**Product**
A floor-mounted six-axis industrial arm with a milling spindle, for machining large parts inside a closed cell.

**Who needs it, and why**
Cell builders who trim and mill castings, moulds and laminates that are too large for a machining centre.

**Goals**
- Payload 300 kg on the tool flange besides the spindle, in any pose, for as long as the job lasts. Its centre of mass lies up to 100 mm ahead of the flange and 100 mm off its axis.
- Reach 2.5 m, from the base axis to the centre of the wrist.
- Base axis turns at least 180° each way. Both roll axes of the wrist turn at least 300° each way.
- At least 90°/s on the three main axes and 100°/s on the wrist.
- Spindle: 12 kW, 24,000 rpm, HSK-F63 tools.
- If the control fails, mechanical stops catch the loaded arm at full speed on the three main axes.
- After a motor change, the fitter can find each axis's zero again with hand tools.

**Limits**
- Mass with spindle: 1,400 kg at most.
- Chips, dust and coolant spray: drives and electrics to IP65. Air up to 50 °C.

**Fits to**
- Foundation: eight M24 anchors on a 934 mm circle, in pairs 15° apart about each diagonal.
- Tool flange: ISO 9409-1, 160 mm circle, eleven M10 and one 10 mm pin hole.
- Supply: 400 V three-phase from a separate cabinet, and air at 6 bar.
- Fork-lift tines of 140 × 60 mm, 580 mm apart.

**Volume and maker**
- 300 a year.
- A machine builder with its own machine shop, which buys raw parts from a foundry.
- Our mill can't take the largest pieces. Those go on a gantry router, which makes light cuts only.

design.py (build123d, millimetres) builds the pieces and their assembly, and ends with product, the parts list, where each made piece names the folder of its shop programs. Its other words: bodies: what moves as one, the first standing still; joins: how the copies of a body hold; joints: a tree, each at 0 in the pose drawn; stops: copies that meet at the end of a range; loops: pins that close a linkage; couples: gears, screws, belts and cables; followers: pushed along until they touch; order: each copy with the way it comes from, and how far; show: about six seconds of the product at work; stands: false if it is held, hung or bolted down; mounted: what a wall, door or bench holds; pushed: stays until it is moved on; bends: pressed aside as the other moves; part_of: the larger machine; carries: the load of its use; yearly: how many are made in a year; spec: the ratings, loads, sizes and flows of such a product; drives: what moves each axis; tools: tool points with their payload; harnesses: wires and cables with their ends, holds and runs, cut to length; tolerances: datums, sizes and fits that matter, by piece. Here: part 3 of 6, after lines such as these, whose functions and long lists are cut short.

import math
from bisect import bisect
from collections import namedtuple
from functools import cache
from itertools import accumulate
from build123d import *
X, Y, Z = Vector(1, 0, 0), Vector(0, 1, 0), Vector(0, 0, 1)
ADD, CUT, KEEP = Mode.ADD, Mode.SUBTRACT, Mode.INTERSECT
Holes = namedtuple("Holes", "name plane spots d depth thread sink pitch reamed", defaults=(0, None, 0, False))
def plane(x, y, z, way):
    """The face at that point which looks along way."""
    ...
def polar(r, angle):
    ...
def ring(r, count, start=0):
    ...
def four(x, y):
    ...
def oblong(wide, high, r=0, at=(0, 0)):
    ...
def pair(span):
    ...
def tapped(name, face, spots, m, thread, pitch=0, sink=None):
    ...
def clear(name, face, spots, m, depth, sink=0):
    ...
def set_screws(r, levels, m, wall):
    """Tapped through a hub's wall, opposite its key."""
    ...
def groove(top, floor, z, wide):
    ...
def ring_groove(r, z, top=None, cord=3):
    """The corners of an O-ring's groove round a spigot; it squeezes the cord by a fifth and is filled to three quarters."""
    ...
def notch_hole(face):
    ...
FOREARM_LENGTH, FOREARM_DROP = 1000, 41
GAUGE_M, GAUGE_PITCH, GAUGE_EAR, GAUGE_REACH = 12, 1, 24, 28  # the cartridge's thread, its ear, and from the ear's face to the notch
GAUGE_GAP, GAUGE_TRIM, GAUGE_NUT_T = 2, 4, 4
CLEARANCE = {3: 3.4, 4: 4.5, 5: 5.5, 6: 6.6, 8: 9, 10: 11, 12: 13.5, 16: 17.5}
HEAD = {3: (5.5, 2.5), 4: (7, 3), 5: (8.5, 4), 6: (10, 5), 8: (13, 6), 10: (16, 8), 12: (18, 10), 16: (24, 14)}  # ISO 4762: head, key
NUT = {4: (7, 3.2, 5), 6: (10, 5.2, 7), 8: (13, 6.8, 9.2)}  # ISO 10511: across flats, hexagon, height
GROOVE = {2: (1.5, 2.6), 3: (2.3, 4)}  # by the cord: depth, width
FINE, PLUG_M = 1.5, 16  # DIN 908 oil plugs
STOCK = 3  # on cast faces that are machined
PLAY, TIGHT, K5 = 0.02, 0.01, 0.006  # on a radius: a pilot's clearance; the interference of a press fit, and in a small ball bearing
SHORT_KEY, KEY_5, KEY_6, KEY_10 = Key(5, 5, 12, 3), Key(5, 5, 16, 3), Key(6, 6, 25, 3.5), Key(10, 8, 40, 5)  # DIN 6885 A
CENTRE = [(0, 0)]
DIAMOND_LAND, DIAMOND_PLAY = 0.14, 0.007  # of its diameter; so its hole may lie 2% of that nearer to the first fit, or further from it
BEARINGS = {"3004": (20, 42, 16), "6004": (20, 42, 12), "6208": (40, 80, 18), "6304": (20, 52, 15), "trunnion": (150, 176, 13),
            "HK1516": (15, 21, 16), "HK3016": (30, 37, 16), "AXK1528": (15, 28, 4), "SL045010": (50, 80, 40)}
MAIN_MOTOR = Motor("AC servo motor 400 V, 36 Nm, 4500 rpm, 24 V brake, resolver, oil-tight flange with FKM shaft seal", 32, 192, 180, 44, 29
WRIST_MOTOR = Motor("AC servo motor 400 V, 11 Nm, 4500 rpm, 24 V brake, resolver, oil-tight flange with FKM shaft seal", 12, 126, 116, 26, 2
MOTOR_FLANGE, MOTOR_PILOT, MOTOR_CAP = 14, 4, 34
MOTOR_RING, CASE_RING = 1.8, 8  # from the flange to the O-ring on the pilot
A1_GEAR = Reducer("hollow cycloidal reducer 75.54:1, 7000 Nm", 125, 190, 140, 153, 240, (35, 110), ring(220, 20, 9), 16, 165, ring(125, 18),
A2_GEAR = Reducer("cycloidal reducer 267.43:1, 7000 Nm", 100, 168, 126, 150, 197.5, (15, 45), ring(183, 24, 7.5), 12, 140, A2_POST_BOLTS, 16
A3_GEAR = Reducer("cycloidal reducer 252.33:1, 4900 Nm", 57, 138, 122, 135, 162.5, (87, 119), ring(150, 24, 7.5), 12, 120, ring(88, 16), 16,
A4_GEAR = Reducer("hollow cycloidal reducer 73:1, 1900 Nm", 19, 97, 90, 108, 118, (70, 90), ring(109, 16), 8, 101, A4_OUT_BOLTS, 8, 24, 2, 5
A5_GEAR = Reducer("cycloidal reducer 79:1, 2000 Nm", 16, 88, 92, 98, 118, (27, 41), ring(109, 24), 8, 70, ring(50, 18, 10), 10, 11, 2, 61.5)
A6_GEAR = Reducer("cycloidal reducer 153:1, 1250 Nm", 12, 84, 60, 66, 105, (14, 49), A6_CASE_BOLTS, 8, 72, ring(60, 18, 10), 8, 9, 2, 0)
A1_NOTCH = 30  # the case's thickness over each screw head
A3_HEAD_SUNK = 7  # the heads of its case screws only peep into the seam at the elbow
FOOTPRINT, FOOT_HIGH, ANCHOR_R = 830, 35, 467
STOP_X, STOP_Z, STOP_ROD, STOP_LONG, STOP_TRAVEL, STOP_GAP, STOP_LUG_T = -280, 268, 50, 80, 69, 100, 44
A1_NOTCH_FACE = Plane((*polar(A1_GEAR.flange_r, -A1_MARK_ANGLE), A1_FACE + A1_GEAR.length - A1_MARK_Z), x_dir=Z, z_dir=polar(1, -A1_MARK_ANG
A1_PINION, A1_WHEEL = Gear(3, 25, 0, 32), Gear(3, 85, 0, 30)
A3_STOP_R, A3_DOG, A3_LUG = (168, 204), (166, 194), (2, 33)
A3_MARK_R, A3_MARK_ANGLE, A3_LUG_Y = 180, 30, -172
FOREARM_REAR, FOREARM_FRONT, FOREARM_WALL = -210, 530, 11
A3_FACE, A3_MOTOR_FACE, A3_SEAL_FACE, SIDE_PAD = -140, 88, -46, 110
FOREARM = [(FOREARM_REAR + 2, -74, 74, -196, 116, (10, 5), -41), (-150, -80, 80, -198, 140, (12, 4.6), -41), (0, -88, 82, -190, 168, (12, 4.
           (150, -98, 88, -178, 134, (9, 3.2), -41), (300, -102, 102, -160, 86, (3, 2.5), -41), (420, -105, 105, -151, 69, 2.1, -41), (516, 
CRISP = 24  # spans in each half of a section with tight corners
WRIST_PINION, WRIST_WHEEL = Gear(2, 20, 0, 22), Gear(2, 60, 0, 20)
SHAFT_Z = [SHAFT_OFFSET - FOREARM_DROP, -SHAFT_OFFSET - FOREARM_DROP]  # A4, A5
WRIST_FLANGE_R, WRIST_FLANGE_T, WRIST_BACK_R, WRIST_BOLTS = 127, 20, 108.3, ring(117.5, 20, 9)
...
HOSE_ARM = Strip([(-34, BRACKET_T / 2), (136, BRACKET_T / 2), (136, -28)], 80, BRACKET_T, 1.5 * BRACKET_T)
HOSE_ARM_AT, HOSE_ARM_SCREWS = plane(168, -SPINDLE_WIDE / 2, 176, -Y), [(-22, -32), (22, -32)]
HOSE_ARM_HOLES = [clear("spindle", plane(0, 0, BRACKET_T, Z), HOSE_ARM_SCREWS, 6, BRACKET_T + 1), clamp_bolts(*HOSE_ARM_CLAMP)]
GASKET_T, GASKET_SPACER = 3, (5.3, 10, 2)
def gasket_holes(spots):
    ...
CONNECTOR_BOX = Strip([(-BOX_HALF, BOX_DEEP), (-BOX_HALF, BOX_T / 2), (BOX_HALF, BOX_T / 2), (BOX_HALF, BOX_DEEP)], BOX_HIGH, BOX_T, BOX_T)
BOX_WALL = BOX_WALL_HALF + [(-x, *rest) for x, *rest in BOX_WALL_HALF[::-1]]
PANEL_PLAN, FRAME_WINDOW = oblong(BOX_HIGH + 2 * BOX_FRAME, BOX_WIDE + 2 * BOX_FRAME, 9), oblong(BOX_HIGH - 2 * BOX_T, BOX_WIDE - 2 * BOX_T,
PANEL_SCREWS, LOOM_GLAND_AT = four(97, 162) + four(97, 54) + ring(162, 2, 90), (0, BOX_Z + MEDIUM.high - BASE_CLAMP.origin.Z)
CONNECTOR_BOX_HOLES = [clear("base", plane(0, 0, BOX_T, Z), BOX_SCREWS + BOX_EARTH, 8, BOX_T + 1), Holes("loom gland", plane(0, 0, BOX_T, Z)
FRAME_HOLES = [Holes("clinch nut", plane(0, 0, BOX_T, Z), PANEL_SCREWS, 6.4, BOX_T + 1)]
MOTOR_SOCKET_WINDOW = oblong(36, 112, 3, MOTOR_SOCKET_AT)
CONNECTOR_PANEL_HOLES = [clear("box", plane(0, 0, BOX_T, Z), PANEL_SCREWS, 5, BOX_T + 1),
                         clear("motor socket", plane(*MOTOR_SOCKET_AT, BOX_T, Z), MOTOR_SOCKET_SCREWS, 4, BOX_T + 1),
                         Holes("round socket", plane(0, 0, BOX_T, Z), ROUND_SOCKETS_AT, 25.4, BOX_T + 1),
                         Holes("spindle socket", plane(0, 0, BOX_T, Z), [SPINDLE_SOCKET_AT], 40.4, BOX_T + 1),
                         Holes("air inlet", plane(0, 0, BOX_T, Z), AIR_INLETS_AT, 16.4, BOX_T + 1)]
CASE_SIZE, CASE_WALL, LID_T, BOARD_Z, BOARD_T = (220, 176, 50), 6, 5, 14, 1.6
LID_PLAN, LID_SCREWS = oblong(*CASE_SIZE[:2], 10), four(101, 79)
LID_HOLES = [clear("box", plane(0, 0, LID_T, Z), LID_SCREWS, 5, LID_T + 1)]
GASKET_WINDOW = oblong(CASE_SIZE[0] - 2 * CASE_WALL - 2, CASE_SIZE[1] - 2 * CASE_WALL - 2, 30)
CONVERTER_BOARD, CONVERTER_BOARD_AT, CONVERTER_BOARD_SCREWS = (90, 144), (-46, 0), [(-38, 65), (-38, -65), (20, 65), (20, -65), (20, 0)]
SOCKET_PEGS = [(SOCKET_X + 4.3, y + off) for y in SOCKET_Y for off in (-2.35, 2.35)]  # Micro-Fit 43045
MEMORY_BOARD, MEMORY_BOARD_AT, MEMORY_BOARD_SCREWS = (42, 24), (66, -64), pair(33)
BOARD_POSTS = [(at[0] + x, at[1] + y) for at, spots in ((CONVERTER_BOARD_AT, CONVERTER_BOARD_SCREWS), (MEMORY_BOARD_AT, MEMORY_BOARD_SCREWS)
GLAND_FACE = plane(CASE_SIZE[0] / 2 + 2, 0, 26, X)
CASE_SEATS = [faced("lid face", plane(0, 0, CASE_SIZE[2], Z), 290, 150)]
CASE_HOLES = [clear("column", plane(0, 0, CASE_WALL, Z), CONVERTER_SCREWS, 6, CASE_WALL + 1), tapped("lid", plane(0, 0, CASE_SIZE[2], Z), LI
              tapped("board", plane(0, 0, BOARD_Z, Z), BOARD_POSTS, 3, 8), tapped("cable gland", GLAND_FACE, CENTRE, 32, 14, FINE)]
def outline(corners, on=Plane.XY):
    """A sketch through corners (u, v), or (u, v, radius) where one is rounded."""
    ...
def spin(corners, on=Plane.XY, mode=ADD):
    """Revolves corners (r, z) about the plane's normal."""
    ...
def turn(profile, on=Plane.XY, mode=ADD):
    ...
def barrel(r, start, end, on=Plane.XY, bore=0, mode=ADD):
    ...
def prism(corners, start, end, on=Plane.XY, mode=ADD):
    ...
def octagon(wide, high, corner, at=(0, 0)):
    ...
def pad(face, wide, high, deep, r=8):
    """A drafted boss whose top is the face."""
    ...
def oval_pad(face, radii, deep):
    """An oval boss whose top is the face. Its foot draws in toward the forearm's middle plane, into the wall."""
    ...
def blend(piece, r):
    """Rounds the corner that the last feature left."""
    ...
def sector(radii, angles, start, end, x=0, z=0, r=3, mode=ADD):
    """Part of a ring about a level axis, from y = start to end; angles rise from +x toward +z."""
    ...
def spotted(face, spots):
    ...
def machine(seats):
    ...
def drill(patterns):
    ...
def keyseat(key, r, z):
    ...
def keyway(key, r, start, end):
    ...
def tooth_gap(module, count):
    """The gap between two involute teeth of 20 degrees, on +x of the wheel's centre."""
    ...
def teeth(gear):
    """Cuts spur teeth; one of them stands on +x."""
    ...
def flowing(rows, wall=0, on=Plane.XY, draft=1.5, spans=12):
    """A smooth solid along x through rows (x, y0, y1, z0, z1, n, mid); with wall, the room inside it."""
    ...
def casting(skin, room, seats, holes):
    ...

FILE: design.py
@cache
def forearm_skin():
    elbow = plane(0, 0, 0, Y)
    with BuildPart() as skin:
        add(flowing(FOREARM, spans=CRISP))
        spin([(0, A3_FACE - STOCK), (163, A3_FACE - STOCK), (163, -34, 14), (130, -20), (0, -20)], elbow)
        blend(skin, 20)
        spin([(0, -WRIST_FLANGE_T - STOCK), (WRIST_FLANGE_R, -WRIST_FLANGE_T - STOCK, 1), (WRIST_FLANGE_R, STOCK), (0, STOCK)], plane(FOREARM_FRONT, 0, -FOREARM_DROP, X))
        pad(plane(0, A3_MOTOR_FACE + STOCK, 0, Y), 198, 198, 36, 26)
        blend(skin, 4)
        for z in SHAFT_Z:
            pad(plane(FOREARM_REAR - STOCK, 0, z, -X), 130, 130, 22, 16)
        for side in (1, -1):
            pad(plane(320, side * SIDE_PAD, BRACKET_Z, Y * side), 200, 44, 20)
            blend(skin, 5)
        sector((166, A3_STOP_R[1]), A3_LUG, A3_LUG_Y, -104, r=10)
        sector((150, 192), A3_LUG, -136, -56, r=10)
        for face in LOAD_PADS:
            oval_pad(face, LOAD_PAD, 48)
        for face in PLUG_BOSSES:
            pad(face.offset(STOCK), 34, 30, 14 + STOCK)
            blend(skin, 2)
        pad(Plane(FILL_BOSS.location * Pos(42, 0, -1)), 60, 8, 8, 3)  # the rib beside it
        for face, clamp in FOREARM_CLAMPS:
            pad(face, clamp.span + 18, 26, 34)
        pad(FOREARM_EARTH, 26, 26, 12)
        blend(skin, 2)
        barrel(36, -30, 0, LEAD_HOLE)
        blend(skin, 4)
    return skin.part


@cache
def forearm_room():
    elbow = plane(0, 0, 0, Y)
    with BuildPart() as room:
        add(flowing(FOREARM, FOREARM_WALL, spans=CRISP))
        prism(oblong(400, 600), -28, 10, plane(FOREARM_REAR, 0, 0, -X), CUT)
        barrel(155, -150, A3_SEAL_FACE + 12, elbow, mode=CUT)
        prism(oblong(190, 190, 24), A3_MOTOR_FACE - 14, 120, elbow, CUT)
        for place in spotted(elbow, MAIN_MOTOR.bolts):
            barrel(16, A3_MOTOR_FACE - 32, 120, Plane(place), mode=CUT)
        for side in (1, -1):
            prism(oblong(190, 30, 8), -22, 0, plane(320, side * SIDE_PAD, BRACKET_Z, Y * side), CUT)
        r = A3_GEAR.r
        spin([(0, -175), (r - STOCK, -175), (r - STOCK, -112), (r + 2, -112), (r + 2, A3_SEAL_FACE - STOCK, 3), (19, A3_SEAL_FACE - STOCK), (19, 40), (74, 40), (74, 125), (0, 125)], elbow)
        barrel(THROAT_R, -THROAT_DEEP, 40, plane(FOREARM_FRONT, 0, -FOREARM_DROP, X))
        for z in SHAFT_Z:
            barrel(30, -40, 35, plane(FOREARM_REAR, 0, z, -X))
        barrel(25, -45, 25, LEAD_HOLE)
    return room.part


def make_forearm():
    with BuildPart() as forearm:
        add(casting(forearm_skin(), forearm_room(), FOREARM_SEATS, FOREARM_HOLES))
        barrel(WRIST_FLANGE_R + 1, -WRIST_FLANGE_T - STOCK - 1, -WRIST_FLANGE_T, plane(FOREARM_FRONT, 0, -FOREARM_DROP, X), WRIST_BACK_R, CUT)
        for face in PLUG_BOSSES:
            prism(oblong(PLUG_FLAT, PLUG_FLAT), 0, STOCK + 1, face, CUT)
    return forearm.part


@cache
def wrist_skin():
    with BuildPart() as skin:
        spin([(0, WRIST_REAR - STOCK), (WRIST_FLANGE_R, WRIST_REAR - STOCK), (WRIST_FLANGE_R, WRIST_REAR + 28, 12), (WRIST_R - 2, WRIST_REAR + 52, 30),
              (WRIST_R - 2, WRIST_FRONT - 40, 60), (WRIST_R, WRIST_FRONT - 24, 60), (WRIST_R, WRIST_FRONT + STOCK), (0, WRIST_FRONT + STOCK)], plane(0, 0, 0, X))
    return skin.part


@cache
def wrist_room():
    with BuildPart() as room:
        spin([(0, WRIST_REAR - 40), (GEAR_PLATE_R - 2, WRIST_REAR - 40), (GEAR_PLATE_R - 2, GEAR_PLATE_FRONT - 6), (PINION_ROOM, GEAR_PLATE_FRONT - 2),
              (PINION_ROOM, WRIST_FRONT - 44, 6), (A4_GEAR.r - STOCK, WRIST_FRONT - 32, 6),
              (A4_GEAR.r - STOCK, WRIST_FRONT + 40), (0, WRIST_FRONT + 40)], plane(0, 0, 0, X))
        for side in (1, -1):
            prism(oblong(50, 76, 10, (side * 100, 0)), GEAR_PLATE_FRONT - STOCK, GEAR_PLATE_FRONT + 26, plane(0, 0, 0, X), CUT)
    return room.part


def make_wrist_housing():
    return casting(wrist_skin(), wrist_room(), WRIST_SEATS, WRIST_HOLES)


@cache
def neck_skin():
    with BuildPart() as ear:
        prism(NECK_EAR, -NECK_EAR_T, 0, NECK_CLAMP)
        fillet(ear.faces().filter_by(NECK_CLAMP).edges(), 1.5)
    with BuildPart() as skin:
        add(flowing(NECK))
        spin([(0, NECK_REAR - 5 - STOCK), (NECK_R, NECK_REAR - 5 - STOCK), (NECK_R, NECK_FLANGE, 5), (0, NECK_FLANGE)], plane(0, 0, 0, X))
        blend(skin, 4)
        barrel(NECK_HEAD, -NECK_HALF - STOCK, NECK_HALF + 2 + STOCK, plane(0, 0, 0, Y))
        blend(skin, 5)
        barrel(12, NECK_REAR - 5 - STOCK - NECK_FLANGE, 0, NECK_MARK)
        pad(A5_NOTCH_FACE, 22, 22, 8)
        add(ear.part)
    return skin.part


@cache
def neck_room():
    with BuildPart() as room:
        spin([(0, -270), (98, -270), (98, NECK_REAR - STOCK), (37, NECK_REAR - STOCK),
              *[(r, NECK_REAR + NECK_BORE + x) for r, x in ((37, -5), (34, -2), (34, 6), (41, 9))], (41, -30), (0, -30)], plane(0, 0, 0, X))
        spin([(0, -90), (57, -90), (57, NECK_FLOOR - STOCK), (25, NECK_FLOOR - STOCK), (25, NECK_HALF + 2), (67, NECK_HALF + 2), (67, 90), (0, 90)], plane(0, 0, 0, Y))
    return room.part


def make_wrist_neck():
    return casting(neck_skin(), neck_room(), NECK_SEATS, NECK_HOLES)


def lobe(r, tip_r, on):
    """The sketch round the transfer gears: from a circle on A5 to one on the second cross shaft."""
    lean = math.degrees(math.acos((r - tip_r) / CROSS_X))
    (x0, y0), (x1, y1) = polar(r, lean), polar(tip_r, lean)
    with BuildSketch(on) as sketch:
        with BuildLine():
            Polyline((CROSS_X + x1, y1), (x0, y0), (x0, -y0), (CROSS_X + x1, -y1))
            ThreePointArc((CROSS_X + x1, -y1), (CROSS_X + tip_r, 0), (CROSS_X + x1, y1))
        make_face()
    return sketch.sketch


@cache
def fork_skin():
    with BuildPart() as seam:
        prism(oblong(240, 240), *FORK_SEAM, plane(0, 0, 0, X))
        add(flowing(FORK, 1.2), mode=CUT)
    with BuildPart() as skin:
        add(flowing(FORK))
        spin([(0, FORK_RIGHT - STOCK), (GEAR_CHEEK_R, FORK_RIGHT - STOCK), (GEAR_CHEEK_R, -40, 100), (FORK_R, 40, 100), (FORK_R, FORK_LEFT + STOCK), (0, FORK_LEFT + STOCK)],
             plane(0, 0, 0, Y))
        blend(skin, 6)
        add(seam.part, mode=CUT)
        spin([(0, 138), (96, 138), (FORK_NOSE_R, 150, 8), (FORK_NOSE_R, FORK_FRONT + STOCK), (0, FORK_FRONT + STOCK)], plane(0, 0, 0, X))
        extrude(lobe(GEAR_CHEEK_R - 2, LOBE_R, plane(0, FORK_RIGHT - STOCK, 0, Y)), 42, dir=Y)
        pad(plane(FORK_PORT_X, 108, 0, Y), 30, 62, 16, 14)
        prism([(30, -22), (30, 22), (-13, 12, 11), (-13, -12, 11)], -GAUGE_EAR, 0, FORK_MARK)
    return skin.part


@cache
def fork_room():
    with BuildPart() as recesses:
        for y, z in four(1, 1):
            prism(oblong(50, NOSE_RECESS_WIDE, at=(FORK_NOSE_R, 0)), NOSE_RECESS_X, FORK_FRONT - NOSE_FLANGE, Plane((0, 0, 0), x_dir=(0, y, z), z_dir=X))
        barrel(NOSE_RECESS_R, 0, FORK_FRONT, plane(0, 0, 0, X), mode=CUT)
    with BuildPart() as room:
        spin([(0, 98), (14, 98), (74, 140, 10), (74, 158), (A6_GEAR.r - STOCK, 158), (A6_GEAR.r - STOCK, 205), (0, 205)], plane(0, 0, 0, X))
        spin([(0, CROSS_BOSS_END), (CROSS_BOSS_R, CROSS_BOSS_END, 3), (CROSS_BOSS_R, CROSS_OUT), (0, CROSS_OUT)], plane(CROSS_X, 0, 0, -Y), CUT)
        barrel(20.5, -140, 0, plane(CROSS_X, 0, 0, Y))
        prism(FORK_SLOT, -FORK_GAP, FORK_GAP, plane(0, 0, 0, Y))
        spin([(0, -140), (83.5, -140), (83.5, 0), (A5_GEAR.r - STOCK, 0), (A5_GEAR.r - STOCK, 145), (0, 145)], plane(0, 0, 0, Y))
        add(recesses.part)
    return room.part


def make_wrist_fork():
    return casting(fork_skin(), fork_room(), FORK_SEATS, FORK_HOLES)


@cache
def a5_cap_skin():
    with BuildPart() as skin:
        spin(A5_CAP)
    return skin.part


@cache
def a5_cap_room():
    with BuildPart() as room:
        spin(A5_CAP_ROOM)
    return room.part


def make_a5_cap():
    return casting(a5_cap_skin(), a5_cap_room(), A5_CAP_SEATS, A5_CAP_HOLES)


@cache
def gear_cap_skin():
    with BuildPart() as skin:
        extrude(lobe(GEAR_CHEEK_R - 2, LOBE_R, Plane.XY.offset(-STOCK)), 21, dir=Z, taper=2)
        fillet(skin.edges().group_by(Axis.Z)[-1].sort_by(Axis.X)[1:], 9)
        spin(GEAR_CAP)
    return skin.part


@cache
def gear_cap_room():
    with BuildPart() as room:
        spin(GEAR_CAP_ROOM)
        for x in (IDLER_X, CROSS_X):
            spin([(0, -20), (41, -20), (39, 10, 3), (0, 10)], plane(x, 0, 0, Z))
        spin([(0, IDLER_BOSS - STOCK), (15, IDLER_BOSS - STOCK), (18, 60), (0, 60)], plane(IDLER_X, 0, 0, Z), CUT)
    return room.part


def make_gear_cap():
    return casting(gear_cap_skin(), gear_cap_room(), GEAR_CAP_SEATS, GEAR_CAP_HOLES)


@cache
def case_skin():
    with BuildPart() as skin:
        extrude(outline(oblong(*CASE_SIZE[:2], 10), Plane.XY.offset(CASE_SIZE[2] + STOCK)), CASE_SIZE[2] + STOCK, dir=-Z, taper=1.5)
        pad(GLAND_FACE, 42, 42, 6, 14)
    return skin.part


@cache
def case_room():
    with BuildPart() as room:
        extrude(outline(oblong(CASE_SIZE[0] - 2 * CASE_WALL, CASE_SIZE[1] - 2 * CASE_WALL, 8), Plane.XY.offset(80)), 80 - CASE_WALL, dir=-Z, taper=1.5)
        for x, y in LID_SCREWS:
            spin([(0, 0), (11, 0), (9, 81), (0, 81)], plane(x, y, 0, Z), CUT)
        for x, y in BOARD_POSTS:
            spin([(0, 0), (4.5, 0), (3.5, BOARD_Z), (0, BOARD_Z)], plane(x, y, 0, Z), CUT)
    return room.part


def make_converter_box():
    return casting(case_skin(), case_room(), CASE_SEATS, CASE_HOLES)


# ================================================================ turned pieces

def turned(profile, holes=(), seats=(), keyseats=(), vees=()):
    with BuildPart() as piece:
        turn(profile)
        machine(seats)
        drill(holes)
        for seat in keyseats:
            keyseat(*seat)
        for face, length, deep in vees:
            prism([(0, -deep), (deep + 1, 1), (-deep - 1, 1)], -length / 2, length / 2, Plane(face.origin, x_dir=face.y_dir, z_dir=face.x_dir), CUT)
    return piece.part


def geared(blank, gear, key=None, holes=(), keyseats=()):
    with BuildPart() as piece:
        add(turned(blank, holes, keyseats=keyseats))
        teeth(gear)
        if key:
            keyway(key, blank[0][0], blank[0][1], gear.end)
    return piece.part


def make_cable_sleeve():
    return turned(SLEEVE)


def make_stop_rod():
    return turned(STOP_BAR)


def make_stop_buffer():
    return disc(STOP_BUFFER, STOP_GAP, ())


def make_stop_dog():
    return turned(STOP_DOG_BLANK, STOP_DOG_HOLES)


def make_a1_pinion():
    return geared(A1_PINION_BLANK, A1_PINION, KEY_10, A1_PINION_HOLES)


def make_a1_wheel():
    return geared(A1_WHEEL_BLANK, A1_WHEEL, holes=A1_WHEEL_HOLES)


def make_motor_plate():
    return turned(MOTOR_PLATE, MOTOR_PLATE_HOLES)


def keyed_sleeve(profile, holes):
    with BuildPart() as piece:
        turn(profile)
        keyway(KEY_6, profile[0][0], 0, profile[-1][1])
        drill(holes)
    return piece.part


def make_coupling():
    return keyed_sleeve(COUPLING, COUPLING_HOLES)


def make_sliding_coupling():
    return keyed_sleeve(SLIDING_COUPLING, COUPLING_HOLES[:1])


def make_connecting_shaft():
    return turned(CONNECTING_SHAFT, keyseats=KEYSEATS["connecting shaft"])


def make_gear_plate():
    return turned(GEAR_PLATE, GEAR_PLATE_HOLES, GEAR_PLATE_SEATS)


def make_a4_pinion():
    return geared(pinion_blank(A4_WHEEL_X), WRIST_PINION, keyseats=KEYSEATS["A4 pinion"])


def make_a5_pinion():
    return geared(pinion_blank(A5_WHEEL_X), WRIST_PINION, keyseats=KEYSEATS["A5 pinion"])


def make_a4_wheel():
    return geared(A4_WHEEL_BLANK, WRIST_WHEEL, KEY_5)


def make_a5_wheel():
    return geared(A5_WHEEL_BLANK, WRIST_WHEEL, KEY_5)


def make_a5_tube():
    return turned(A5_TUBE, keyseats=KEYSEATS["A5 tube"])


def make_centre_shaft():
    return turned(CENTRE_SHAFT, keyseats=KEYSEATS["centre shaft"])


def make_cross_shaft():
    return turned(CROSS_SHAFT, keyseats=KEYSEATS["cross shaft"])


def make_transfer_gear():
    return geared(TRANSFER_BLANK, TRANSFER, KEY_5)


def make_idler_gear():
    return geared(IDLER_BLANK, TRANSFER)


def make_idler_pin():
    return turned(IDLER_PIN)


def make_trunnion():
    return turned(TRUNNION, TRUNNION_HOLES)


def make_gauge_notch():
    return turned(GAUGE_NOTCH, vees=[NOTCH_VEE])


def make_tool_flange():
    return turned(TOOL_FLANGE, TOOL_FLANGE_HOLES, vees=[FLANGE_LINE])


def make_seal_guard():
    return turned(SEAL_GUARD, vees=[GUARD_LINE])


def make_spindle_adapter():
    return turned(ADAPTER, ADAPTER_HOLES)

def make_cylinder_bottom():
    return turned(CYLINDER_BOTTOM, VENT)


def make_cylinder_tube():
    return turned(CYLINDER_TUBE)


def make_rod_gland():
    return turned(GLAND, GLAND_HOLES)


def make_piston_rod():
    return turned(PISTON_ROD, seats=ROD_FLATS)


def make_piston():
    return turned(PISTON, PISTON_HOLES)


def make_balance_pin():
    return turned(BALANCE_PIN, BALANCE_PIN_HOLES)


def make_pin_spacer():
    return turned(PIN_SPACER)


# ================================================================ milled pieces

def milled(plan, thick, holes, seats=()):
    with BuildPart() as piece:
        prism(plan, 0, thick)
        machine(seats)
        drill(holes)
    return piece.part


def make_balance_eye():
    return milled(EYE, EYE_T, EYE_HOLES, EYE_SEATS)


def make_cylinder_head():
    return milled(CYLINDER_HEAD, HEAD_T, CYLINDER_HEAD_HOLES, CYLINDER_HEAD_SEATS)


def make_spindle_plate():
    return milled(SPINDLE_PLATE_PLAN, SPINDLE_PLATE[2], SPINDLE_PLATE_HOLES, SPINDLE_PLATE_SEATS)


def make_stop_block():
    return milled(STOP_BLOCK_PLAN, STOP_HIGH, (), STOP_BLOCK_SEATS)


def make_buffer():
    return milled(BUFFER_PLAN, BUFFER_SIZE[2], BUFFER_HOLES)


# ================================================================ sheet and boards

def disc(radii, thick, holes, seats=()):
    with BuildPart() as piece:
        barrel(radii[1], 0, thick, bore=radii[0])
        machine(seats)
        drill(holes)
    return piece.part


def bent(strip, holes):
    """Every bend is square."""
    points, sides = [Vector(corner) for corner in strip.corners], []
    ways = [(b - a).normalized() for a, b in zip(points, points[1:])]
    lefts = [Z.cross(way) * (strip.t / 2) for way in ways]
    for side in (1, -1):
        bends = [(*tuple(p + (a + b) * side)[:2], strip.r + strip.t * (u.cross(v).Z * side < 0)) for p, a, b, u, v in zip(points[1:], lefts, lefts[1:], ways, ways[1:])]
        sides += [tuple(points[0] + lefts[0] * side)[:2], *bends, tuple(points[-1] + lefts[-1] * side)[:2]][::side]
    with BuildPart() as piece:
        prism(sides, -strip.width / 2, strip.width / 2, Plane.XZ)
        drill(holes)
    return piece.part


def make_stop_ring():
    return disc(STOP_RING_R, STOP_RING_T, STOP_RING_HOLES, STOP_RING_SEATS)


def make_pin_cap():
    return disc((0, PIN_CAP_R), PIN_CAP_T, PIN_CAP_HOLES)


def make_bearing_retainer():
    return disc(RETAINER_R, RETAINER_T, RETAINER_HOLES)


def make_converter_lid():
    return milled(LID_PLAN, LID_T, LID_HOLES)


def windowed(plan, thick, window, holes):
    with BuildPart() as piece:
        prism(plan, 0, thick)
        prism(window, 0, thick, mode=CUT)
        drill(holes)
    return piece.part


def make_lid_gasket():
    return windowed(LID_PLAN, GASKET_T, GASKET_WINDOW, gasket_holes(LID_SCREWS))


def make_connector_box():
    return bent(CONNECTOR_BOX, CONNECTOR_BOX_HOLES)


def make_box_wall():
    return milled(BOX_WALL, BOX_T, ())


def make_box_frame():
    return windowed(PANEL_PLAN, BOX_T, FRAME_WINDOW, FRAME_HOLES)


def make_panel_gasket():
    return windowed(PANEL_PLAN, GASKET_T, FRAME_WINDOW, gasket_holes(PANEL_SCREWS))


def make_connector_panel():
    return windowed(PANEL_PLAN, BOX_T, MOTOR_SOCKET_WINDOW, CONNECTOR_PANEL_HOLES)


def make_column_bracket():
    return bent(COLUMN_SHELF, COLUMN_SHELF_HOLES)


def make_inner_bracket():
    return bent(INNER_SHELF, INNER_SHELF_HOLES)


def make_outer_bracket():
    return bent(OUTER_SHELF, OUTER_SHELF_HOLES)


def make_valve_plate():
    return bent(VALVE_SHELF, VALVE_SHELF_HOLES)


def make_hose_bracket():
    return bent(HOSE_ARM, HOSE_ARM_HOLES)


def make_converter_board():
    return milled(oblong(*CONVERTER_BOARD), BOARD_T, [Holes("screw", plane(0, 0, BOARD_T, Z), CONVERTER_BOARD_SCREWS, 3.2, 2),
                                                      Holes("peg", plane(0, 0, BOARD_T, Z), SOCKET_PEGS, 3, 2)])


def make_memory_board():
    return milled(oblong(*MEMORY_BOARD), BOARD_T, [Holes("screw", plane(0, 0, BOARD_T, Z), MEMORY_BOARD_SCREWS, 3.2, 2)])


# ================================================================ bought: servo motors, with the flange's face on z = 0 and the shaft toward +z

def motor_levels(motor):
    """Where the front bearing, the stator, the rear bearing, the brake and the resolver lie"""
    wide, back = round(motor.side / 10), MOTOR_CAP - motor.length
    rear = back + round(motor.side / 4) + 6
    return (-6 - wide, -6), (rear + wide + 8, -14 - wide), (rear, rear + wide), (back + 2, rear - 4), (8 - motor.length, back - 4)


def motor_radii(motor):
    """Journal, bearing, magnets, stator, brake, resolver"""
    return motor.shaft / 2 + 2.5, *[round(motor.side * share) for share in (0.21, 0.27, 0.44, 0.36, 0.25)]


def motor_seal(motor):
    """The shaft seal in the pilot keeps the gear oil out of the motor"""
    return motor.shaft + 5, motor.shaft + 20, 7


def motor_sockets(motor):
    """The mouths of the power socket and the resolver's socket."""
    back = MOTOR_CAP - motor.length
    if motor == WRIST_MOTOR:
        return [plane(54, y, back - 20, -Z) for y in (-17, 17)]
    return [plane(motor.side / 2 + 28, y, back + 28, X) for y in (-22, 22)]


def make_motor_housing(motor):
    front, stator, rear, brake, resolver = motor_levels(motor)
    journal, bearing, _, stator_r, brake_r, resolver_r = motor_radii(motor)
    back, cap = MOTOR_CAP - motor.length, round(motor.side * (0.33 if motor == WRIST_MOTOR else 0.41))
    with BuildPart() as housing:
        prism(oblong(motor.flange, motor.flange, motor.hole * 1.5), -MOTOR_FLANGE, 0)
        prism(octagon(motor.side - 6, motor.side - 6, motor.corner - 2), back, -MOTOR_FLANGE)
        for start, end in ((back + 4, rear[1]), (rear[1] + 4, -MOTOR_FLANGE)):
            prism([(*corner, 8) for corner in octagon(motor.side, motor.side, motor.corner)], start, end)
        for x, y in four(*[motor.side / 2 - 0.4 * motor.corner] * 2):  # a flute along each corner
            barrel(motor.corner / 4, rear[1] + 16, -MOTOR_FLANGE - 24, plane(x, y, 0, Z), mode=CUT)
        prism([(*corner, 6) for corner in octagon(2 * cap + 4, 2 * cap + 4, cap / 2)], back - 12, back)
        spin([(0, -motor.length), (cap - 3, -motor.length, 7), (cap, back), (0, back)])
        turn([(0, 0), (motor.pilot / 2 - PLAY, 0), *ring_groove(motor.pilot / 2, MOTOR_RING, cord=2), (motor.pilot / 2 - PLAY, MOTOR_PILOT, 0.5), (0, MOTOR_PILOT)])
        for mouth, r in zip(motor_sockets(motor), (11.5 if motor == WRIST_MOTOR else 20, 8.5)):  # M23 or M40, and M17
            side = max(28, 2 * r + 2)
            prism(oblong(side, side, 4), -44, -20, mouth)
            spin([(0, -20), (r, -20), (r, 0), (r - 1.5, 0), (r - 1.5, -10), (r - 3, -10), (r - 3, 0), (0, 0)], mouth)
        spin([(0, resolver[0] - 3), (resolver_r, resolver[0] - 3), (resolver_r, brake[0]), (brake_r, brake[0]), (brake_r, brake[1]), (bearing - 3, brake[1]),
              (bearing - 3, rear[0]), (bearing, rear[0]), (bearing, rear[1]), (stator_r, rear[1]), (stator_r, front[0]), (bearing, front[0]), (bearing, front[1]),
              (journal + 0.5, front[1]), (journal + 0.5, 5), (0, 5)], mode=CUT)
        barrel(motor_seal(motor)[1] / 2, MOTOR_PILOT - motor_seal(motor)[2], MOTOR_PILOT, mode=CUT)
        drill([clear("flange", plane(0, 0, -MOTOR_FLANGE, -Z), motor.bolts, motor.hole, MOTOR_FLANGE)])
    return housing.part


def make_motor_rotor(motor):
    front, stator, rear, _, resolver = motor_levels(motor)
    journal, _, magnets, *_ = motor_radii(motor)
    r, shoulder_z = motor.shaft / 2 + TIGHT, motor.reach - motor.key.length - 6
    with BuildPart() as rotor:
        turn([(0, resolver[0]), (journal, resolver[0]), (journal, rear[1]), (journal + 3, rear[1]), (journal + 3, stator[0] + 12), (magnets, stator[0] + 12),
              (magnets, stator[1] - 12), (journal + 3, stator[1] - 12), (journal + 3, front[0]), (journal, front[0]), (journal, shoulder_z), (r, shoulder_z),
              (r, motor.reach, 1), (0, motor.reach)])
        keyseat(*motor_key(motor))
    return rotor.part


def motor_key(motor):
    return motor.key, motor.shaft / 2, motor.reach - 3 - motor.key.length / 2


def make_motor_stator(motor):
    (start, end), (_, _, magnets, r, _, _) = motor_levels(motor)[1], motor_radii(motor)
    with BuildPart() as stator:
        barrel(r, start + 12, end - 12, bore=magnets + 1)
        spin([(magnets + 4, start, 4), (r - 4, start, 4), (r - 4, end, 4), (magnets + 4, end, 4)])
    return stator.part


def make_motor_bearing(motor):
    (start, end), (journal, r, *_) = motor_levels(motor)[0], motor_radii(motor)
    return disc((journal + PLAY, r), end - start, ())


def make_motor_brake(motor):
    (start, end), radii = motor_levels(motor)[3], motor_radii(motor)
    with BuildPart() as brake:
        barrel(radii[4], start, end, bore=radii[0] + 0.5)
        barrel(radii[4], end - 10, end - 4, bore=radii[4] - 6, mode=CUT)
    return brake.part


def make_motor_resolver(motor):
    with BuildPart() as resolver:
        barrel(motor_radii(motor)[5], *motor_levels(motor)[4], bore=motor_radii(motor)[0] + 0.5)
    return resolver.part


# ================================================================ bought: cycloidal reducers, with the case's back on z = 0 and the output toward +z
# Teeth, lobes and pins are left off

def gear_levels(gear):
    """Where the back plate begins, the discs begin and end, and the front bearing ends."""
    return [round(gear.lead + (gear.case - gear.lead) * share) for share in (0.14, 0.36, 0.72, 0.88)]


def gear_radii(gear):
    """The bore of the case, the carrier's plates, the crankshafts' circle, a crankshaft."""
    bore, plates = round(0.89 * gear.r), round(0.78 * gear.r)
    circle = (bore + gear.sun) // 2 - 2
    return bore, plates, circle, round((plates - circle) * 0.4)


def post(gear, play):
    _, plates, circle, _ = gear_radii(gear)
    inner, outer = (circle + gear.sun) / 2 + 4 - play, plates - 2 + play
    return [polar(inner, 46 - play), polar(outer, 38 - play), polar(outer, 60), polar(outer, 82 + play), polar(inner, 74 + play)]


def case_holes(gear):
    if gear == A6_GEAR:
        return [Holes("fork", plane(0, 0, gear.flange[1], Z), gear.case_spots, CLEARANCE[gear.case_m], gear.flange[1] - gear.flange[0], sink=(14, 9))]
    holes = [clear("flange", plane(0, 0, gear.flange[1], Z), gear.case_spots, gear.case_m, gear.flange[1] - gear.flange[0], A3_HEAD_SUNK * (gear == A3_GEAR))]
    front = plane(0, 0, gear.flange[1], Z)
    if gear == A1_GEAR:
        holes += [tapped("stop ring", front, STOP_RING_SCREWS, 10, 18), tapped("stop dog", front, STOP_DOG, 24, 36, FINE), notch_hole(A1_NOTCH_FACE)]
    return holes + [notch_hole(A4_NOTCH_FACE)] * (gear == A4_GEAR)


def carrier_holes(gear):
    oil_ways = [Holes("oil way", plane(0, 0, gear.length, Z), ring(gear.sun + 4, 3, 60), 10, gear.length)] * (gear == A1_GEAR)
    if gear == A2_GEAR:
        return [clear("output", plane(0, 0, gear_levels(gear)[0], -Z), gear.out_spots, gear.out_m, gear.length)]
    return [tapped("output", plane(0, 0, gear.length, Z), gear.out_spots, gear.out_m, {8: 15, 10: 19, 16: 33}[gear.out_m]), *oil_ways]


def make_reducer_case(gear):
    (bore, *_), (_, start, end, _), r = gear_radii(gear), gear_levels(gear), gear.r - PLAY
    with BuildPart() as case:
        turn([(bore, 0), (r, 0, 1), *ring_groove(gear.r, gear.flange[0] - CASE_RING), (r, gear.case), (bore, gear.case), (bore, end), (bore - 4, end), (bore - 4, start), (bore, start)])
        turn([(r, gear.flange[0]), (gear.flange_r, gear.flange[0], 1.5), (gear.flange_r, gear.flange[1], 1), (r, gear.flange[1])])
        if gear == A1_GEAR:
            for x, y in gear.case_spots:
                prism(oblong(60, 30, 14, (15, 0)), gear.flange[0] + A1_NOTCH, gear.flange[1], Plane((x, y, 0), x_dir=(x, y, 0), z_dir=Z), CUT)
        drill(case_holes(gear))
    return case.part


def make_reducer_carrier(gear):
    (_, plates, circle, crank), (back, start, end, _) = gear_radii(gear), gear_levels(gear)
    hole, recess = gear.sun + 0.05, max(36, gear.sun + 4)
    with BuildPart() as carrier:
        turn([(hole, back), (plates + 3, back), (plates + 3, back + 3), (plates, back + 3), (plates, start), (hole, start)])
        turn([(hole, end), (plates, end), (plates, gear.case + 1), (gear.out_r - PLAY, gear.case + 1), (gear.out_r - PLAY, gear.length, 0.5), (recess, gear.length),
              (recess, gear.length - 4), (hole, gear.length - 4)])
        for angle in (0, 120, 240):
            prism(post(gear, 0), start, end, Plane.XY.rotated((0, 0, angle)))
            barrel(crank, back, end + 6, plane(*polar(circle, angle), 0, Z), mode=CUT)
        if gear.face_ring:
            barrel(gear.face_ring + GROOVE[3][1] / 2, gear.length - GROOVE[3][0], gear.length, bore=gear.face_ring - GROOVE[3][1] / 2, mode=CUT)
        else:  # the output is closed
            barrel(recess, gear.length - 9, gear.length - 4)
        drill(carrier_holes(gear))
    return carrier.part


def make_reducer_disc(gear):
    (bore, _, circle, crank), (_, start, end, _) = gear_radii(gear), gear_levels(gear)
    thick = (end - start) / 2 - 1
    with BuildPart() as cycloid:
        barrel(bore - 4.5, 0, thick, bore=gear.sun + 4)
        for angle in (0, 120, 240):
            prism(post(gear, 1.5), 0, thick, Plane.XY.rotated((0, 0, angle)), CUT)
            barrel(crank + 3, 0, thick, plane(*polar(circle, angle), 0, Z), mode=CUT)
    return cycloid.part


def make_reducer_crankshaft(gear):
    (_, _, circle, crank), (back, start, end, _) = gear_radii(gear), gear_levels(gear)
    planet = circle - gear.sun - 0.2
    return turned([(0, gear.lead), (planet, gear.lead), (planet, back - 1), (crank, back - 1), (crank, start), (crank + 3, start), (crank + 3, end), (crank, end), (crank, end + 6), (0, end + 6)])


def make_reducer_bearing(gear):
    (bore, plates, _, _), (_, _, end, front) = gear_radii(gear), gear_levels(gear)
    return disc((plates, bore - PLAY), front - end, ())


def reducer_seal(gear):
    (bore, plates, _, _), front = gear_radii(gear), gear_levels(gear)[3]
    return 2 * plates, 2 * bore, gear.case - front - 1


SUN_HOLES = [tapped("wheel", plane(0, 0, -10, -Z), A1_WHEEL_SCREWS, 8, 10)._replace(depth=10)]
SUN_KEYS = {A4_GEAR.name: (KEY_5, A4_GEAR.sun, -15), A5_GEAR.name: (KEY_5, MITRE_SEAT, A5_GEAR.length + 10), A6_GEAR.name: (KEY_5, 7.5, -11)}


def make_reducer_sun(gear):
    """The input gear where the reducer carries it, with a collar between the carrier's plates."""
    (_, start, end, front), r = gear_levels(gear), gear.sun
    middle = [(r, start + 0.2), (r + 3, start + 0.2), (r + 3, end - 0.2), (r, end - 0.2)]
    profile = {A1_GEAR.name: [(53, -16), (60 - PLAY, -16, 1), (60 - PLAY, -10), (82, -10), (82, 0), (r, 0), *middle, (r, front), (53, front)],
               A4_GEAR.name: [(18.5, -25), (r + TIGHT, -25, 1), (r + TIGHT, -5), (r + 3, -5), (r + 3, 0), (r, 0), *middle, (r, front), (17, front), (17, -9), (18.5, -9)],
               A5_GEAR.name: [(0, gear.lead), (r, gear.lead), *middle, (r, gear.length - 3), (18, gear.length - 3), (18, gear.length), (MITRE_SEAT + TIGHT, gear.length),
                              (MITRE_SEAT + TIGHT, gear.length + 20, 1), (0, gear.length + 20)],
               A6_GEAR.name: [(0, -20), (7.5 + TIGHT, -20, 0.5), (7.5 + TIGHT, -2), (r, -2), *middle, (r, front), (0, front)]}[gear.name]
    return turned(profile, SUN_HOLES) if gear == A1_GEAR else turned(profile, keyseats=[SUN_KEYS[gear.name]])


INPUT_GEAR_HOLES = set_screws(25, [46], 8, 9)


def make_input_gear(gear, back):
    """The input gear where the motor's shaft carries it; back is the distance from the motor's face to the reducer."""
    hub, end, shank = MAIN_MOTOR.reach + 3, back + gear_levels(gear)[0] - 1, back + gear.lead - 0.5
    with BuildPart() as piece:
        turn([(16, 12, 0.5), (25, 12), (25, hub, 2), (15, hub), (15, shank), (gear.sun, shank), (gear.sun, end, 1), (0, end), (0, hub - 2.5), (16, hub - 2.5)])
        keyway(KEY_10, 16, 12, hub - 4)
        drill(INPUT_GEAR_HOLES)
    return piece.part


# ================================================================ bought: the spindle, in the flange's frame

SPINDLE_AXIS = plane(SPINDLE_X, 0, 0, Z)
SPINDLE_HOLES = [tapped("plate", plane(SPINDLE_BACK, 0, 0, -X), SPINDLE_SCREWS, 8, 18), tapped("hose bracket", HOSE_ARM_AT, HOSE_ARM_SCREWS, 6, 13),
                 Holes("dowel", plane(SPINDLE_BACK, 0, 0, -X), SPINDLE_DOWELS, DOWEL, 11, reamed=True)]
TERMINAL_FACE = plane(SPINDLE_FRONT, 0, 0, X)
TERMINAL_SOCKET, TERMINAL_AIRS = plane(254, -46, TERMINAL_BOX / 2, Z), [plane(254, y, TERMINAL_BOX / 2 + 18, Z) for y in (-8, 16)]  # tool release, sealing air
SOCKET_COLLAR, SPINDLE_PLUG = (32, 44, 12), (40, 52, 40)
SPINDLE_BEARINGS = (-140, -120, 70)


def make_spindle_housing():
    deep, middle = SPINDLE_FRONT - SPINDLE_BACK, ((SPINDLE_FRONT + SPINDLE_BACK) / 2, 0)
    with BuildPart() as cowl:
        prism(oblong(deep, SPINDLE_WIDE, 14, middle), SPINDLE_NECK[1], SPINDLE_TOP)
        fillet(cowl.edges().group_by(Axis.Z)[-1], 8)
    with BuildPart() as housing:
        prism(octagon(deep, SPINDLE_WIDE, 7, middle), SPINDLE_LOW, SPINDLE_NECK[0])
        turn([(0, SPINDLE_LOW), (116, SPINDLE_LOW, 26), (116, SPINDLE_NECK[0]), (0, SPINDLE_NECK[0])], SPINDLE_AXIS, KEEP)
        barrel(SPINDLE_WIDE / 2 - 4, *SPINDLE_NECK, SPINDLE_AXIS)
        prism(oblong(SPINDLE_WIDE - 14, SPINDLE_PLATE[1]), 0, 24, plane(SPINDLE_BACK, 0, 0, X))  # the foot
        add(cowl.part)
        turn([(0, SPINDLE_NOSE), (52, SPINDLE_NOSE, 4), (52, -126), (62, -126), (71, SPINDLE_LOW), (0, SPINDLE_LOW)], SPINDLE_AXIS)
        for side in (1, -1):
            flank = plane(middle[0], side * SPINDLE_WIDE / 2, 0, -Y)
            cover = plane(SPINDLE_X, side * SPINDLE_WIDE / 2, SENSOR_COVER_Z, Y * side)
            prism(oblong(84, 160, 6, (0, 10)), -2.5, 2.5, flank, CUT)
            prism(oblong(30, 36, 3), 0, 2, cover)
            barrel(3.5, 2, 4, Plane(cover.location * Pos(0, -8 * side)), 1.5)  # its screw
            prism(oblong(110, 20, 4, (0, 160)), -3, 3, flank, CUT)
            for x in (-62, -52, 52, 62):
                prism(oblong(4, 150, at=(x, 8)), -3, 3, flank, CUT)
        for r in (22, 34, 46, 58):  # the fan's grille
            barrel(r + 3, SPINDLE_TOP - 5, SPINDLE_TOP, SPINDLE_AXIS, r - 3, CUT)
        prism(oblong(84, 76, 5, (22, 132)), -6, 16, TERMINAL_FACE)
        for y in (2, 42):
            prism(oblong(10, 54, 3, (y, 132)), 12, 16, TERMINAL_FACE, CUT)
        spin([(0, -160), (25.5, -160), (25.5, -140), (40, -140), (40, -80), (54, -80), (54, 70), (40, 70), (40, 90), (26, 90), (26, 100), (0, 100)], SPINDLE_AXIS, CUT)
        drill(SPINDLE_HOLES)
    return housing.part


def make_spindle_stator():
    return turned([(34, -72), (54, -72, 4), (54, 62, 4), (34, 62)])


def make_spindle_bearing():
    return disc((25 + PLAY, 40), 16, ())


def make_spindle_shaft():  # HSK-F63
    return turned([(19, -154), (25, -154), (25, -100), (29, -100), (29, -60), (33, -60), (33, 50), (29, 50), (29, 70), (25, 70), (25, 96), (0, 96), (0, -128), (17.7, -128)])


def make_tool_holder():  # HSK-F63, ER32
    return turned([(5, -252), (20, -252), (20, -232), (22, -232), (22, -180), (31.5, -180, 1), (31.5, -174), (28, -172), (28, -168), (31.5, -166), (31.5, -154, 1),
                   (19, -154), (17.75, -129), (0, -129), (0, -215), (5, -215)])


def make_collet_nut():
    with BuildPart() as nut:
        turn([(12, -255), (25, -255, 3), (25, -233, 1), (20, -233), (20, -252), (12, -252)])
        for angle in range(0, 360, 60):
            prism(oblong(6, 6, at=(25, 0)), -255, -243, Plane.XY.rotated((0, 0, angle)), CUT)
    return nut.part


def make_cutter():
    with BuildPart() as cutter:
        spin([(0, CUTTER_TIP), (5, CUTTER_TIP, 4.9), (5, -215), (0, -215)])
        for angle in (0, 180):  # straight flutes
            prism([(1, 0), (6, 0), (6, 5), (2.5, 5)], CUTTER_TIP, CUTTER_TIP + 22, Plane.XY.rotated((0, 0, angle)), CUT)
    return cutter.part


def socket_collar(play, mode):
    """The socket on the terminal box, with a barb on each side for the plug's latch."""
    wide, long, high = SOCKET_COLLAR
    prism(oblong(wide + 2 * play, long + 2 * play, 4), 0, high + play, TERMINAL_SOCKET, mode)
    barb = [(wide / 2 + 0.7 + play, 6 - play), (wide / 2 + play, 9 + play)]
    prism(barb + [(-x, z) for x, z in barb[::-1]], -6 - play, 6 + play, plane(*TERMINAL_SOCKET.origin, -Y), mode)


def make_spindle_plug():
    with BuildPart() as plug:
        prism(oblong(*SPINDLE_PLUG[:2], 6), 0, SPINDLE_PLUG[2] - 8, TERMINAL_SOCKET)
        fillet(plug.edges().group_by(Axis.Z)[-1], 3)
        barrel(14, SPINDLE_PLUG[2] - 8, SPINDLE_PLUG[2], TERMINAL_SOCKET)
        socket_collar(0.1, CUT)
    return plug.part

def make_terminal_box():
    with BuildPart() as box:
        prism(oblong(TERMINAL_BOX, TERMINAL_BOX, 6), 0, TERMINAL_DEEP - 14, TERMINAL_FACE)
        prism(octagon(TERMINAL_BOX - 8, TERMINAL_BOX - 8, 20), 4, TERMINAL_DEEP, TERMINAL_FACE, CUT)
        for side in (1, -1):
            for z, r in ((-46, 15), (0, 19), (46, 15)):  # knock-outs
                barrel(r, -1, 1, plane(SPINDLE_FRONT + 32, side * TERMINAL_BOX / 2, z, Y), r - 2, CUT)
        socket_collar(0, ADD)
        for mouth in TERMINAL_AIRS:
            barrel(6, -19, 0, mouth, 3)
        drill(TERMINAL_HOLES)
    return box.part


TERMINAL_HOLES = [tapped("lid", TERMINAL_FACE.offset(TERMINAL_DEEP - 14), four(69, 69), 4, 12)]
TERMINAL_LID_HOLES = [Holes("screw", TERMINAL_FACE.offset(TERMINAL_DEEP), four(69, 69), 4.5, 15, sink=(8, 10))]
BLANK_AT = TERMINAL_FACE.offset(TERMINAL_DEEP).location * Pos(-14, -36)


def make_terminal_lid():
    with BuildPart() as lid:
        prism(oblong(TERMINAL_BOX, TERMINAL_BOX, 6), TERMINAL_DEEP - 14, TERMINAL_DEEP, TERMINAL_FACE)
        fillet(lid.edges().group_by(Axis.X)[-1], 3)
        prism(octagon(TERMINAL_BOX - 8, TERMINAL_BOX - 8, 20), 0, TERMINAL_DEEP - 4, TERMINAL_FACE, CUT)
        barrel(20, -5, 1, Plane(BLANK_AT), mode=CUT)
        drill(TERMINAL_LID_HOLES)
    return lid.part


def make_blanking_plug():
    return turned([(0, -7), (22, -7), (22, -4), (20, -4), (20, 0), (25, 0), (25, 4, 2), (0, 4)])


# ================================================================ bought: standard parts

def hexagon(across_flats):
    return ring(across_flats / math.sqrt(3), 6)


def make_screw(m, length):
    head, key = HEAD[m]
    with BuildPart() as screw:
        turn([(0, -length), (m / 2, -length, 0.5), (m / 2, 0), (head / 2, 0), (head / 2, m, m / 10), (0, m)])
        prism(hexagon(key), 0.45 * m, m, mode=CUT)
    return screw.part


def make_set_screw(m, length):
    with BuildPart() as screw:
        turn([(0, -length), (m / 2, -length, 0.6), (m / 2, 0), (0, 0)])
        prism(hexagon(m / 2), -0.39 * m, 0, mode=CUT)
    return screw.part


def make_nut(m):
    flats, body, high = NUT[m]
    with BuildPart() as nut:
        prism(hexagon(flats), 0, body)
        spin([(0, body), (0.47 * flats, body), (0.4 * flats, high), (0, high)])
        barrel(m / 2, 0, high, mode=CUT)
    return nut.part


def make_clinch_nut():
    return turned([(2.5, -0.9), (3.2, -0.9), (3.2, 0), (4.35, 0), (4.35, 2), (2.5, 2)])


WASHERS = {"Gasket spacer": GASKET_SPACER, "Bonded seal M6": (6.7, 11, 1), "Bonded seal M8": (8.7, 14, 1), "Bonded seal M16": (16.7, 24, 1.5),
           "Bonded seal M20": (20.7, 28, 1.5), "Buffer sleeve": BUFFER_SLEEVE, "Shim 15": (15.1, 21, SHIM_T), "Shim 32": (32.1, 45, SHIM_T), "Hardened washer M10": (10.5, 18, 1.6)}


def make_washer(bore, outside, thick):  # a bonded seal is drawn without its lip
    return disc((bore / 2, outside / 2), thick, ())


EARTH_COLLAR = 6


def make_earth_stud():  # stud and nut are one piece, with room for the lugs between them
    with BuildPart() as stud:
        turn([(0, -12), (4, -12, 0.6), (4, 18, 0.6), (0, 18)])
        prism(hexagon(17), 0, EARTH_COLLAR)
        prism(hexagon(13), EARTH_COLLAR + 2.5, EARTH_COLLAR + 9)
    return stud.part


def make_breather():
    with BuildPart() as breather:
        turn([(0, 2), (1.2, 2), (1.2, -5), (2.5, -5, 0.4), (2.5, 0), (3.5, 0), (3.5, 7, 1), (0, 7)])
        prism(hexagon(8), 2, 5)
    return breather.part


def make_plug():
    with BuildPart() as plug:
        turn([(0, -12), (PLUG_M / 2, -12, 1), (PLUG_M / 2, 0), (10.5, 0), (10.5, 3, 0.5), (0, 3)])
        prism(hexagon(8), -4.5, 3, mode=CUT)
    return plug.part


def make_taper_plug(size):  # its taper is left off
    with BuildPart() as plug:
        turn([(0, -size.length), (size.m / 2, -size.length, 1), (size.m / 2, 0, 0.5), (0, 0)])
        prism(hexagon(size.key), -size.length / 2, 0, mode=CUT)
    return plug.part


def make_zeroing_cartridge():
    """Its spring holds the gauge pin off the notch; the probe that takes the cap's place pushes it in."""
    tip, neck = GAUGE_GAP - GAUGE_REACH, GAUGE_NUT_T + GAUGE_TRIM
    with BuildPart() as cartridge:
        turn([(0, tip), (2, tip + 3), (2, -20), (GAUGE_M / 2, -20, 1), (GAUGE_M / 2, neck + 8, 1), (0, neck + 8)])
        prism(hexagon(13), neck, neck + 4)
    return cartridge.part


def make_dowel(d, length):
    return turned([(0, 0), (d / 2, 0, d / 10), (d / 2, length, d / 10), (0, length)])


def make_diamond_pin(d, length):
    """The lower half is pressed in; the upper bears on two lands, at +y and -y."""
    r, land = d / 2, DIAMOND_LAND * d / 2
    with BuildPart() as pin:
        add(make_dowel(d, length))
        barrel(d, length / 2, length, Plane.XY, r * (1 - DIAMOND_PLAY), CUT)
        for side in (1, -1):
            relief = [(land, r), (0.7 * r, 0), (land, -r), (d, -r), (d, r)]
            prism([(side * x, side * y) for x, y in relief], length / 2, length, mode=CUT)
    return pin.part


def make_key(key):
    with BuildPart() as piece:
        with BuildSketch():
            SlotOverall(key.length, key.width)
        extrude(amount=key.height)
        chamfer(piece.edges().filter_by(Plane.XY), 0.3)
    return piece.part


def make_mitre_gear(mitre):
    """Straight teeth that taper to the apex, with the form of a spur gear's on the back cone. They stand a quarter pitch off the keyway."""
    cone = mitre.module * mitre.teeth / math.sqrt(2)
    toe, slant = 1 - mitre.face / cone, math.sqrt(0.5)
    tip, root = [(slant * (cone + high * mitre.module), slant * (cone - high * mitre.module)) for high in (1, -1.6)]
    gap = tooth_gap(mitre.module, mitre.teeth / slant)
    ends = [Plane((0, 0, share * cone / slant), x_dir=(1, 0, -1), z_dir=(1, 0, 1)) * scale(gap, share, about=(0, 0, 0)) for share in (0.9 * toe, 1.05)]
    with BuildPart() as space:
        loft(ends, ruled=True)
    with BuildPart() as gear:
        turn([(mitre.bore, toe * root[1]), *[(toe * r, toe * z) for r, z in (root, tip)], tip, root, (mitre.hub, root[1]), (mitre.hub, mitre.back, 0.5), (mitre.bore, mitre.back, 0.5)])
        with PolarLocations(0, mitre.teeth, 90 / mitre.teeth):
            add(space.part, mode=CUT)
        keyway(KEY_5, mitre.bore, 0, mitre.back)
    return gear.part


def wedge(angle, wide):
    return [(0, 0), polar(2 * JAW_R, angle - wide / 2), polar(2 * JAW_R, angle + wide / 2)]


def make_jaw_hub():
    """The spider's middle is on z = 0. The jaws' tips are chamfered to find their way into it."""
    with BuildPart() as hub:
        for angle in (45, 225):
            prism(wedge(angle, JAW_ANGLE), -JAW_GAP / 2, SPIDER_T / 2)
        barrel(JAW_R, -JAW_GAP / 2, SPIDER_T / 2, bore=JAW_BORE, mode=KEEP)
        chamfer(hub.edges().group_by(Axis.Z)[-1].filter_by(GeomType.LINE), 1.5)
        barrel(JAW_R, -JAW_GAP / 2 - JAW_HUB, -JAW_GAP / 2, bore=JAW_BORE)
        keyway(KEY_5, JAW_BORE, -JAW_GAP / 2 - JAW_HUB, -JAW_GAP / 2)
    return hub.part


def make_jaw_spider():
    """Its lobes are drawn free, a little wider than the gaps between the jaws."""
    with BuildPart() as spider:
        barrel(JAW_BORE - 0.3, -SPIDER_T / 2, SPIDER_T / 2)
        for angle in range(0, 360, 90):
            prism(wedge(angle, 91 - JAW_ANGLE), -SPIDER_T / 2, SPIDER_T / 2)
        barrel(JAW_R - 0.2, -SPIDER_T / 2, SPIDER_T / 2, mode=KEEP)
    return spider.part


def make_circlip(clip):
    gap, off = 2 * clip.eye, clip.back / 5
    with BuildPart() as piece:
        barrel(clip.r + clip.back - off, 0, clip.t, plane(0, off, 0, Z))
        prism(oblong(3 * gap, 2 * clip.lug, 1, (0, -clip.r)), 0, clip.t)
        barrel(clip.r, 0, clip.t, mode=CUT)
        prism(oblong(gap, 3 * clip.lug, at=(0, -clip.r)), 0, clip.t, mode=CUT)
        drill([Holes("pliers", plane(0, -clip.r - 0.4 * clip.lug, clip.t, Z), pair(2 * gap), clip.eye, clip.t + 1)])
    return piece.part


def race(size):
    bore, outside, width = BEARINGS[size]
    r = bore / 2 + round((outside - bore) / 6)
    return [(r, 0), (r, 0.3 * width), (r - 1, width / 2), (r, 0.7 * width), (r, width)]


def make_inner_ring(size):
    bore, _, width = BEARINGS[size]
    return turned([(bore / 2, 0, 0.5), *race(size), (bore / 2, width, 0.5)])


def make_outer_ring(size, inset=0):
    _, outside, width = BEARINGS[size]
    return turned([(outside / 2 + K5, inset, 0.5), (outside / 2 + K5, width - inset, 0.5), *[(r + PLAY, min(max(z, inset), width - inset)) for r, z in race(size)[::-1]]])


def make_needle_bearing(size):
    bore, outside, width = BEARINGS[size]
    return turned([(bore / 2 + 0.03, 0), (outside / 2 + 3 * TIGHT, 0, 0.5), (outside / 2 + 3 * TIGHT, width, 0.5), (bore / 2 + 0.03, width)])


def make_thrust_bearing(size):
    """The needle cage between its two washers."""
    bore, outside, width = BEARINGS[size]
    return turned([(bore / 2 + 0.05, 0), (outside / 2, 0), *groove(outside / 2, outside / 2 - 0.5, 1, width - 2), (outside / 2, width), (bore / 2 + 0.05, width)])


def make_lip_seal(bore, outside, width):
    """Its lip is drawn free, smaller than the shaft."""
    r, room = bore / 2, (outside - bore) / 2
    return turned([(r + room * a, width * b) for a, b in ((0.25, 0), (1, 0), (1, 1), (0.75, 1), (0.72, 0.3), (0.4, 0.3), (0.4, 0.95), (0.25, 0.95), (-0.12, 0.72))])


def make_cup_seal(bore, outside, width):
    """Its heel lies on z = 0. Both lips are drawn free."""
    r, room = bore / 2, (outside - bore) / 2
    half = [(0.04, 0), (0.04, 0.4), (-0.1, 0.85), (0.05, 1), (0.28, 1), (0.42, 0.5)]
    return turned([(r + room * a, width * b) for a, b in half + [(1 - a, b) for a, b in half[::-1]]])


def make_o_ring(bore, cord):
    with BuildPart() as o_ring:
        Torus((bore + cord) / 2, cord / 2)
    return o_ring.part


def make_rod_bush():
    return turned([(ROD_R + PLAY, 0), (ROD_BUSH[1] / 2 + 3 * TIGHT, 0, 0.5), (ROD_BUSH[1] / 2 + 3 * TIGHT, ROD_BUSH[2], 0.5), (ROD_R + PLAY, ROD_BUSH[2])])


def make_rod_wiper():
    """Its lip is drawn free, smaller than the rod."""
    r, high = ROD_WIPER[1] / 2, ROD_WIPER[2]
    return turned([(ROD_R + 1, 0), (r, 0, 0.5), (r, high), (ROD_R + 2.5, high), (ROD_R + 0.6, high + 3), (ROD_R - 0.8, high + 2.5), (ROD_R + 1, high - 2)])


def make_slit_ring(bore, outside, width):
    with BuildPart() as piece:
        barrel(outside / 2 - PLAY, 0, width, bore=bore / 2)
        prism(oblong(outside, 2 if width > BACK_UP_T else 0.2, at=(outside / 2, 0)), 0, width, mode=CUT)
    return piece.part


def make_bellows(moving):
    """One bellows, as its fixed and its moving part: one cuff grips the gland, the other the rod's end. Its folds close to 53 mm overall and open to 300."""
    length, count, parting, start, cuff = BALANCE_LENGTH - EYE_SHANK - HEAD_START - HEAD_T - GLAND_T, 36, 25, GLAND_END - GLAND_T + 1, ROD_CUFF
    folds = [(21 if k % 2 else 28, start + (length - start - cuff - 1) * (k + 1) / (count + 1)) for k in range(count)]
    vent = [] if moving else [Holes("vent", plane(-GLAND_NOSE - CUFF_T, 0, folds[0][1], -X), CENTRE, BELLOWS_VENT, 8)]
    folds, seat, rim, root = (folds[parting:][::-1], ROD_R, length, length - cuff) if moving else (folds[:parting + 1], GLAND_NOSE, 0, start)
    return turned([(seat - 0.3, rim), (seat + CUFF_T, rim), (seat + CUFF_T, root), *[(r + 1, z) for r, z in folds], *[(r - 1.5, z) for r, z in folds[::-1]], (seat - 0.3, root)], vent)


def make_cuff_clamp(seat):
    """As it is pinched shut round the cuff on a seat of that radius."""
    (wide, t), (ear, high), r = CUFF_BAND, CUFF_EAR, seat + CUFF_T - CUFF_SQUEEZE
    with BuildPart() as clamp:
        barrel(r + t, -wide / 2, wide / 2)
        prism(oblong(ear, 2 * high, 2 * t, (0, r + t)), -wide / 2, wide / 2)
        prism(oblong(ear - 2 * t, high - t, t, (0, r + (high + t) / 2)), -wide / 2, wide / 2, mode=CUT)
        barrel(r, -wide / 2, wide / 2, mode=CUT)
    return clamp.part


def make_anchor_bolt():  # what is in the foundation is left off
    with BuildPart() as anchor:
        prism(hexagon(36), 4, 19)
        turn([(0, 4), (21, 4), (21, 19, 3), (0, 19)], mode=KEEP)
        turn([(0, -FOOT_HIGH), (12, -FOOT_HIGH), (12, 0), (22, 0), (22, 4, 1), (0, 4)])
    return anchor.part


def make_jam_nut():
    with BuildPart() as nut:
        prism(hexagon(JAM_NUT[0]), 0, JAM_NUT[1])
        barrel(STUD_M / 2, 0, JAM_NUT[1], mode=CUT)
    return nut.part


def make_grease_nipple():
    with BuildPart() as nipple:
        turn([(0, -5), (3, -5, 0.5), (3, 4), (2.2, 6), (3.25, 8), (2, 10), (0, 10)])
        prism(hexagon(7), 0, 3)
    return nipple.part
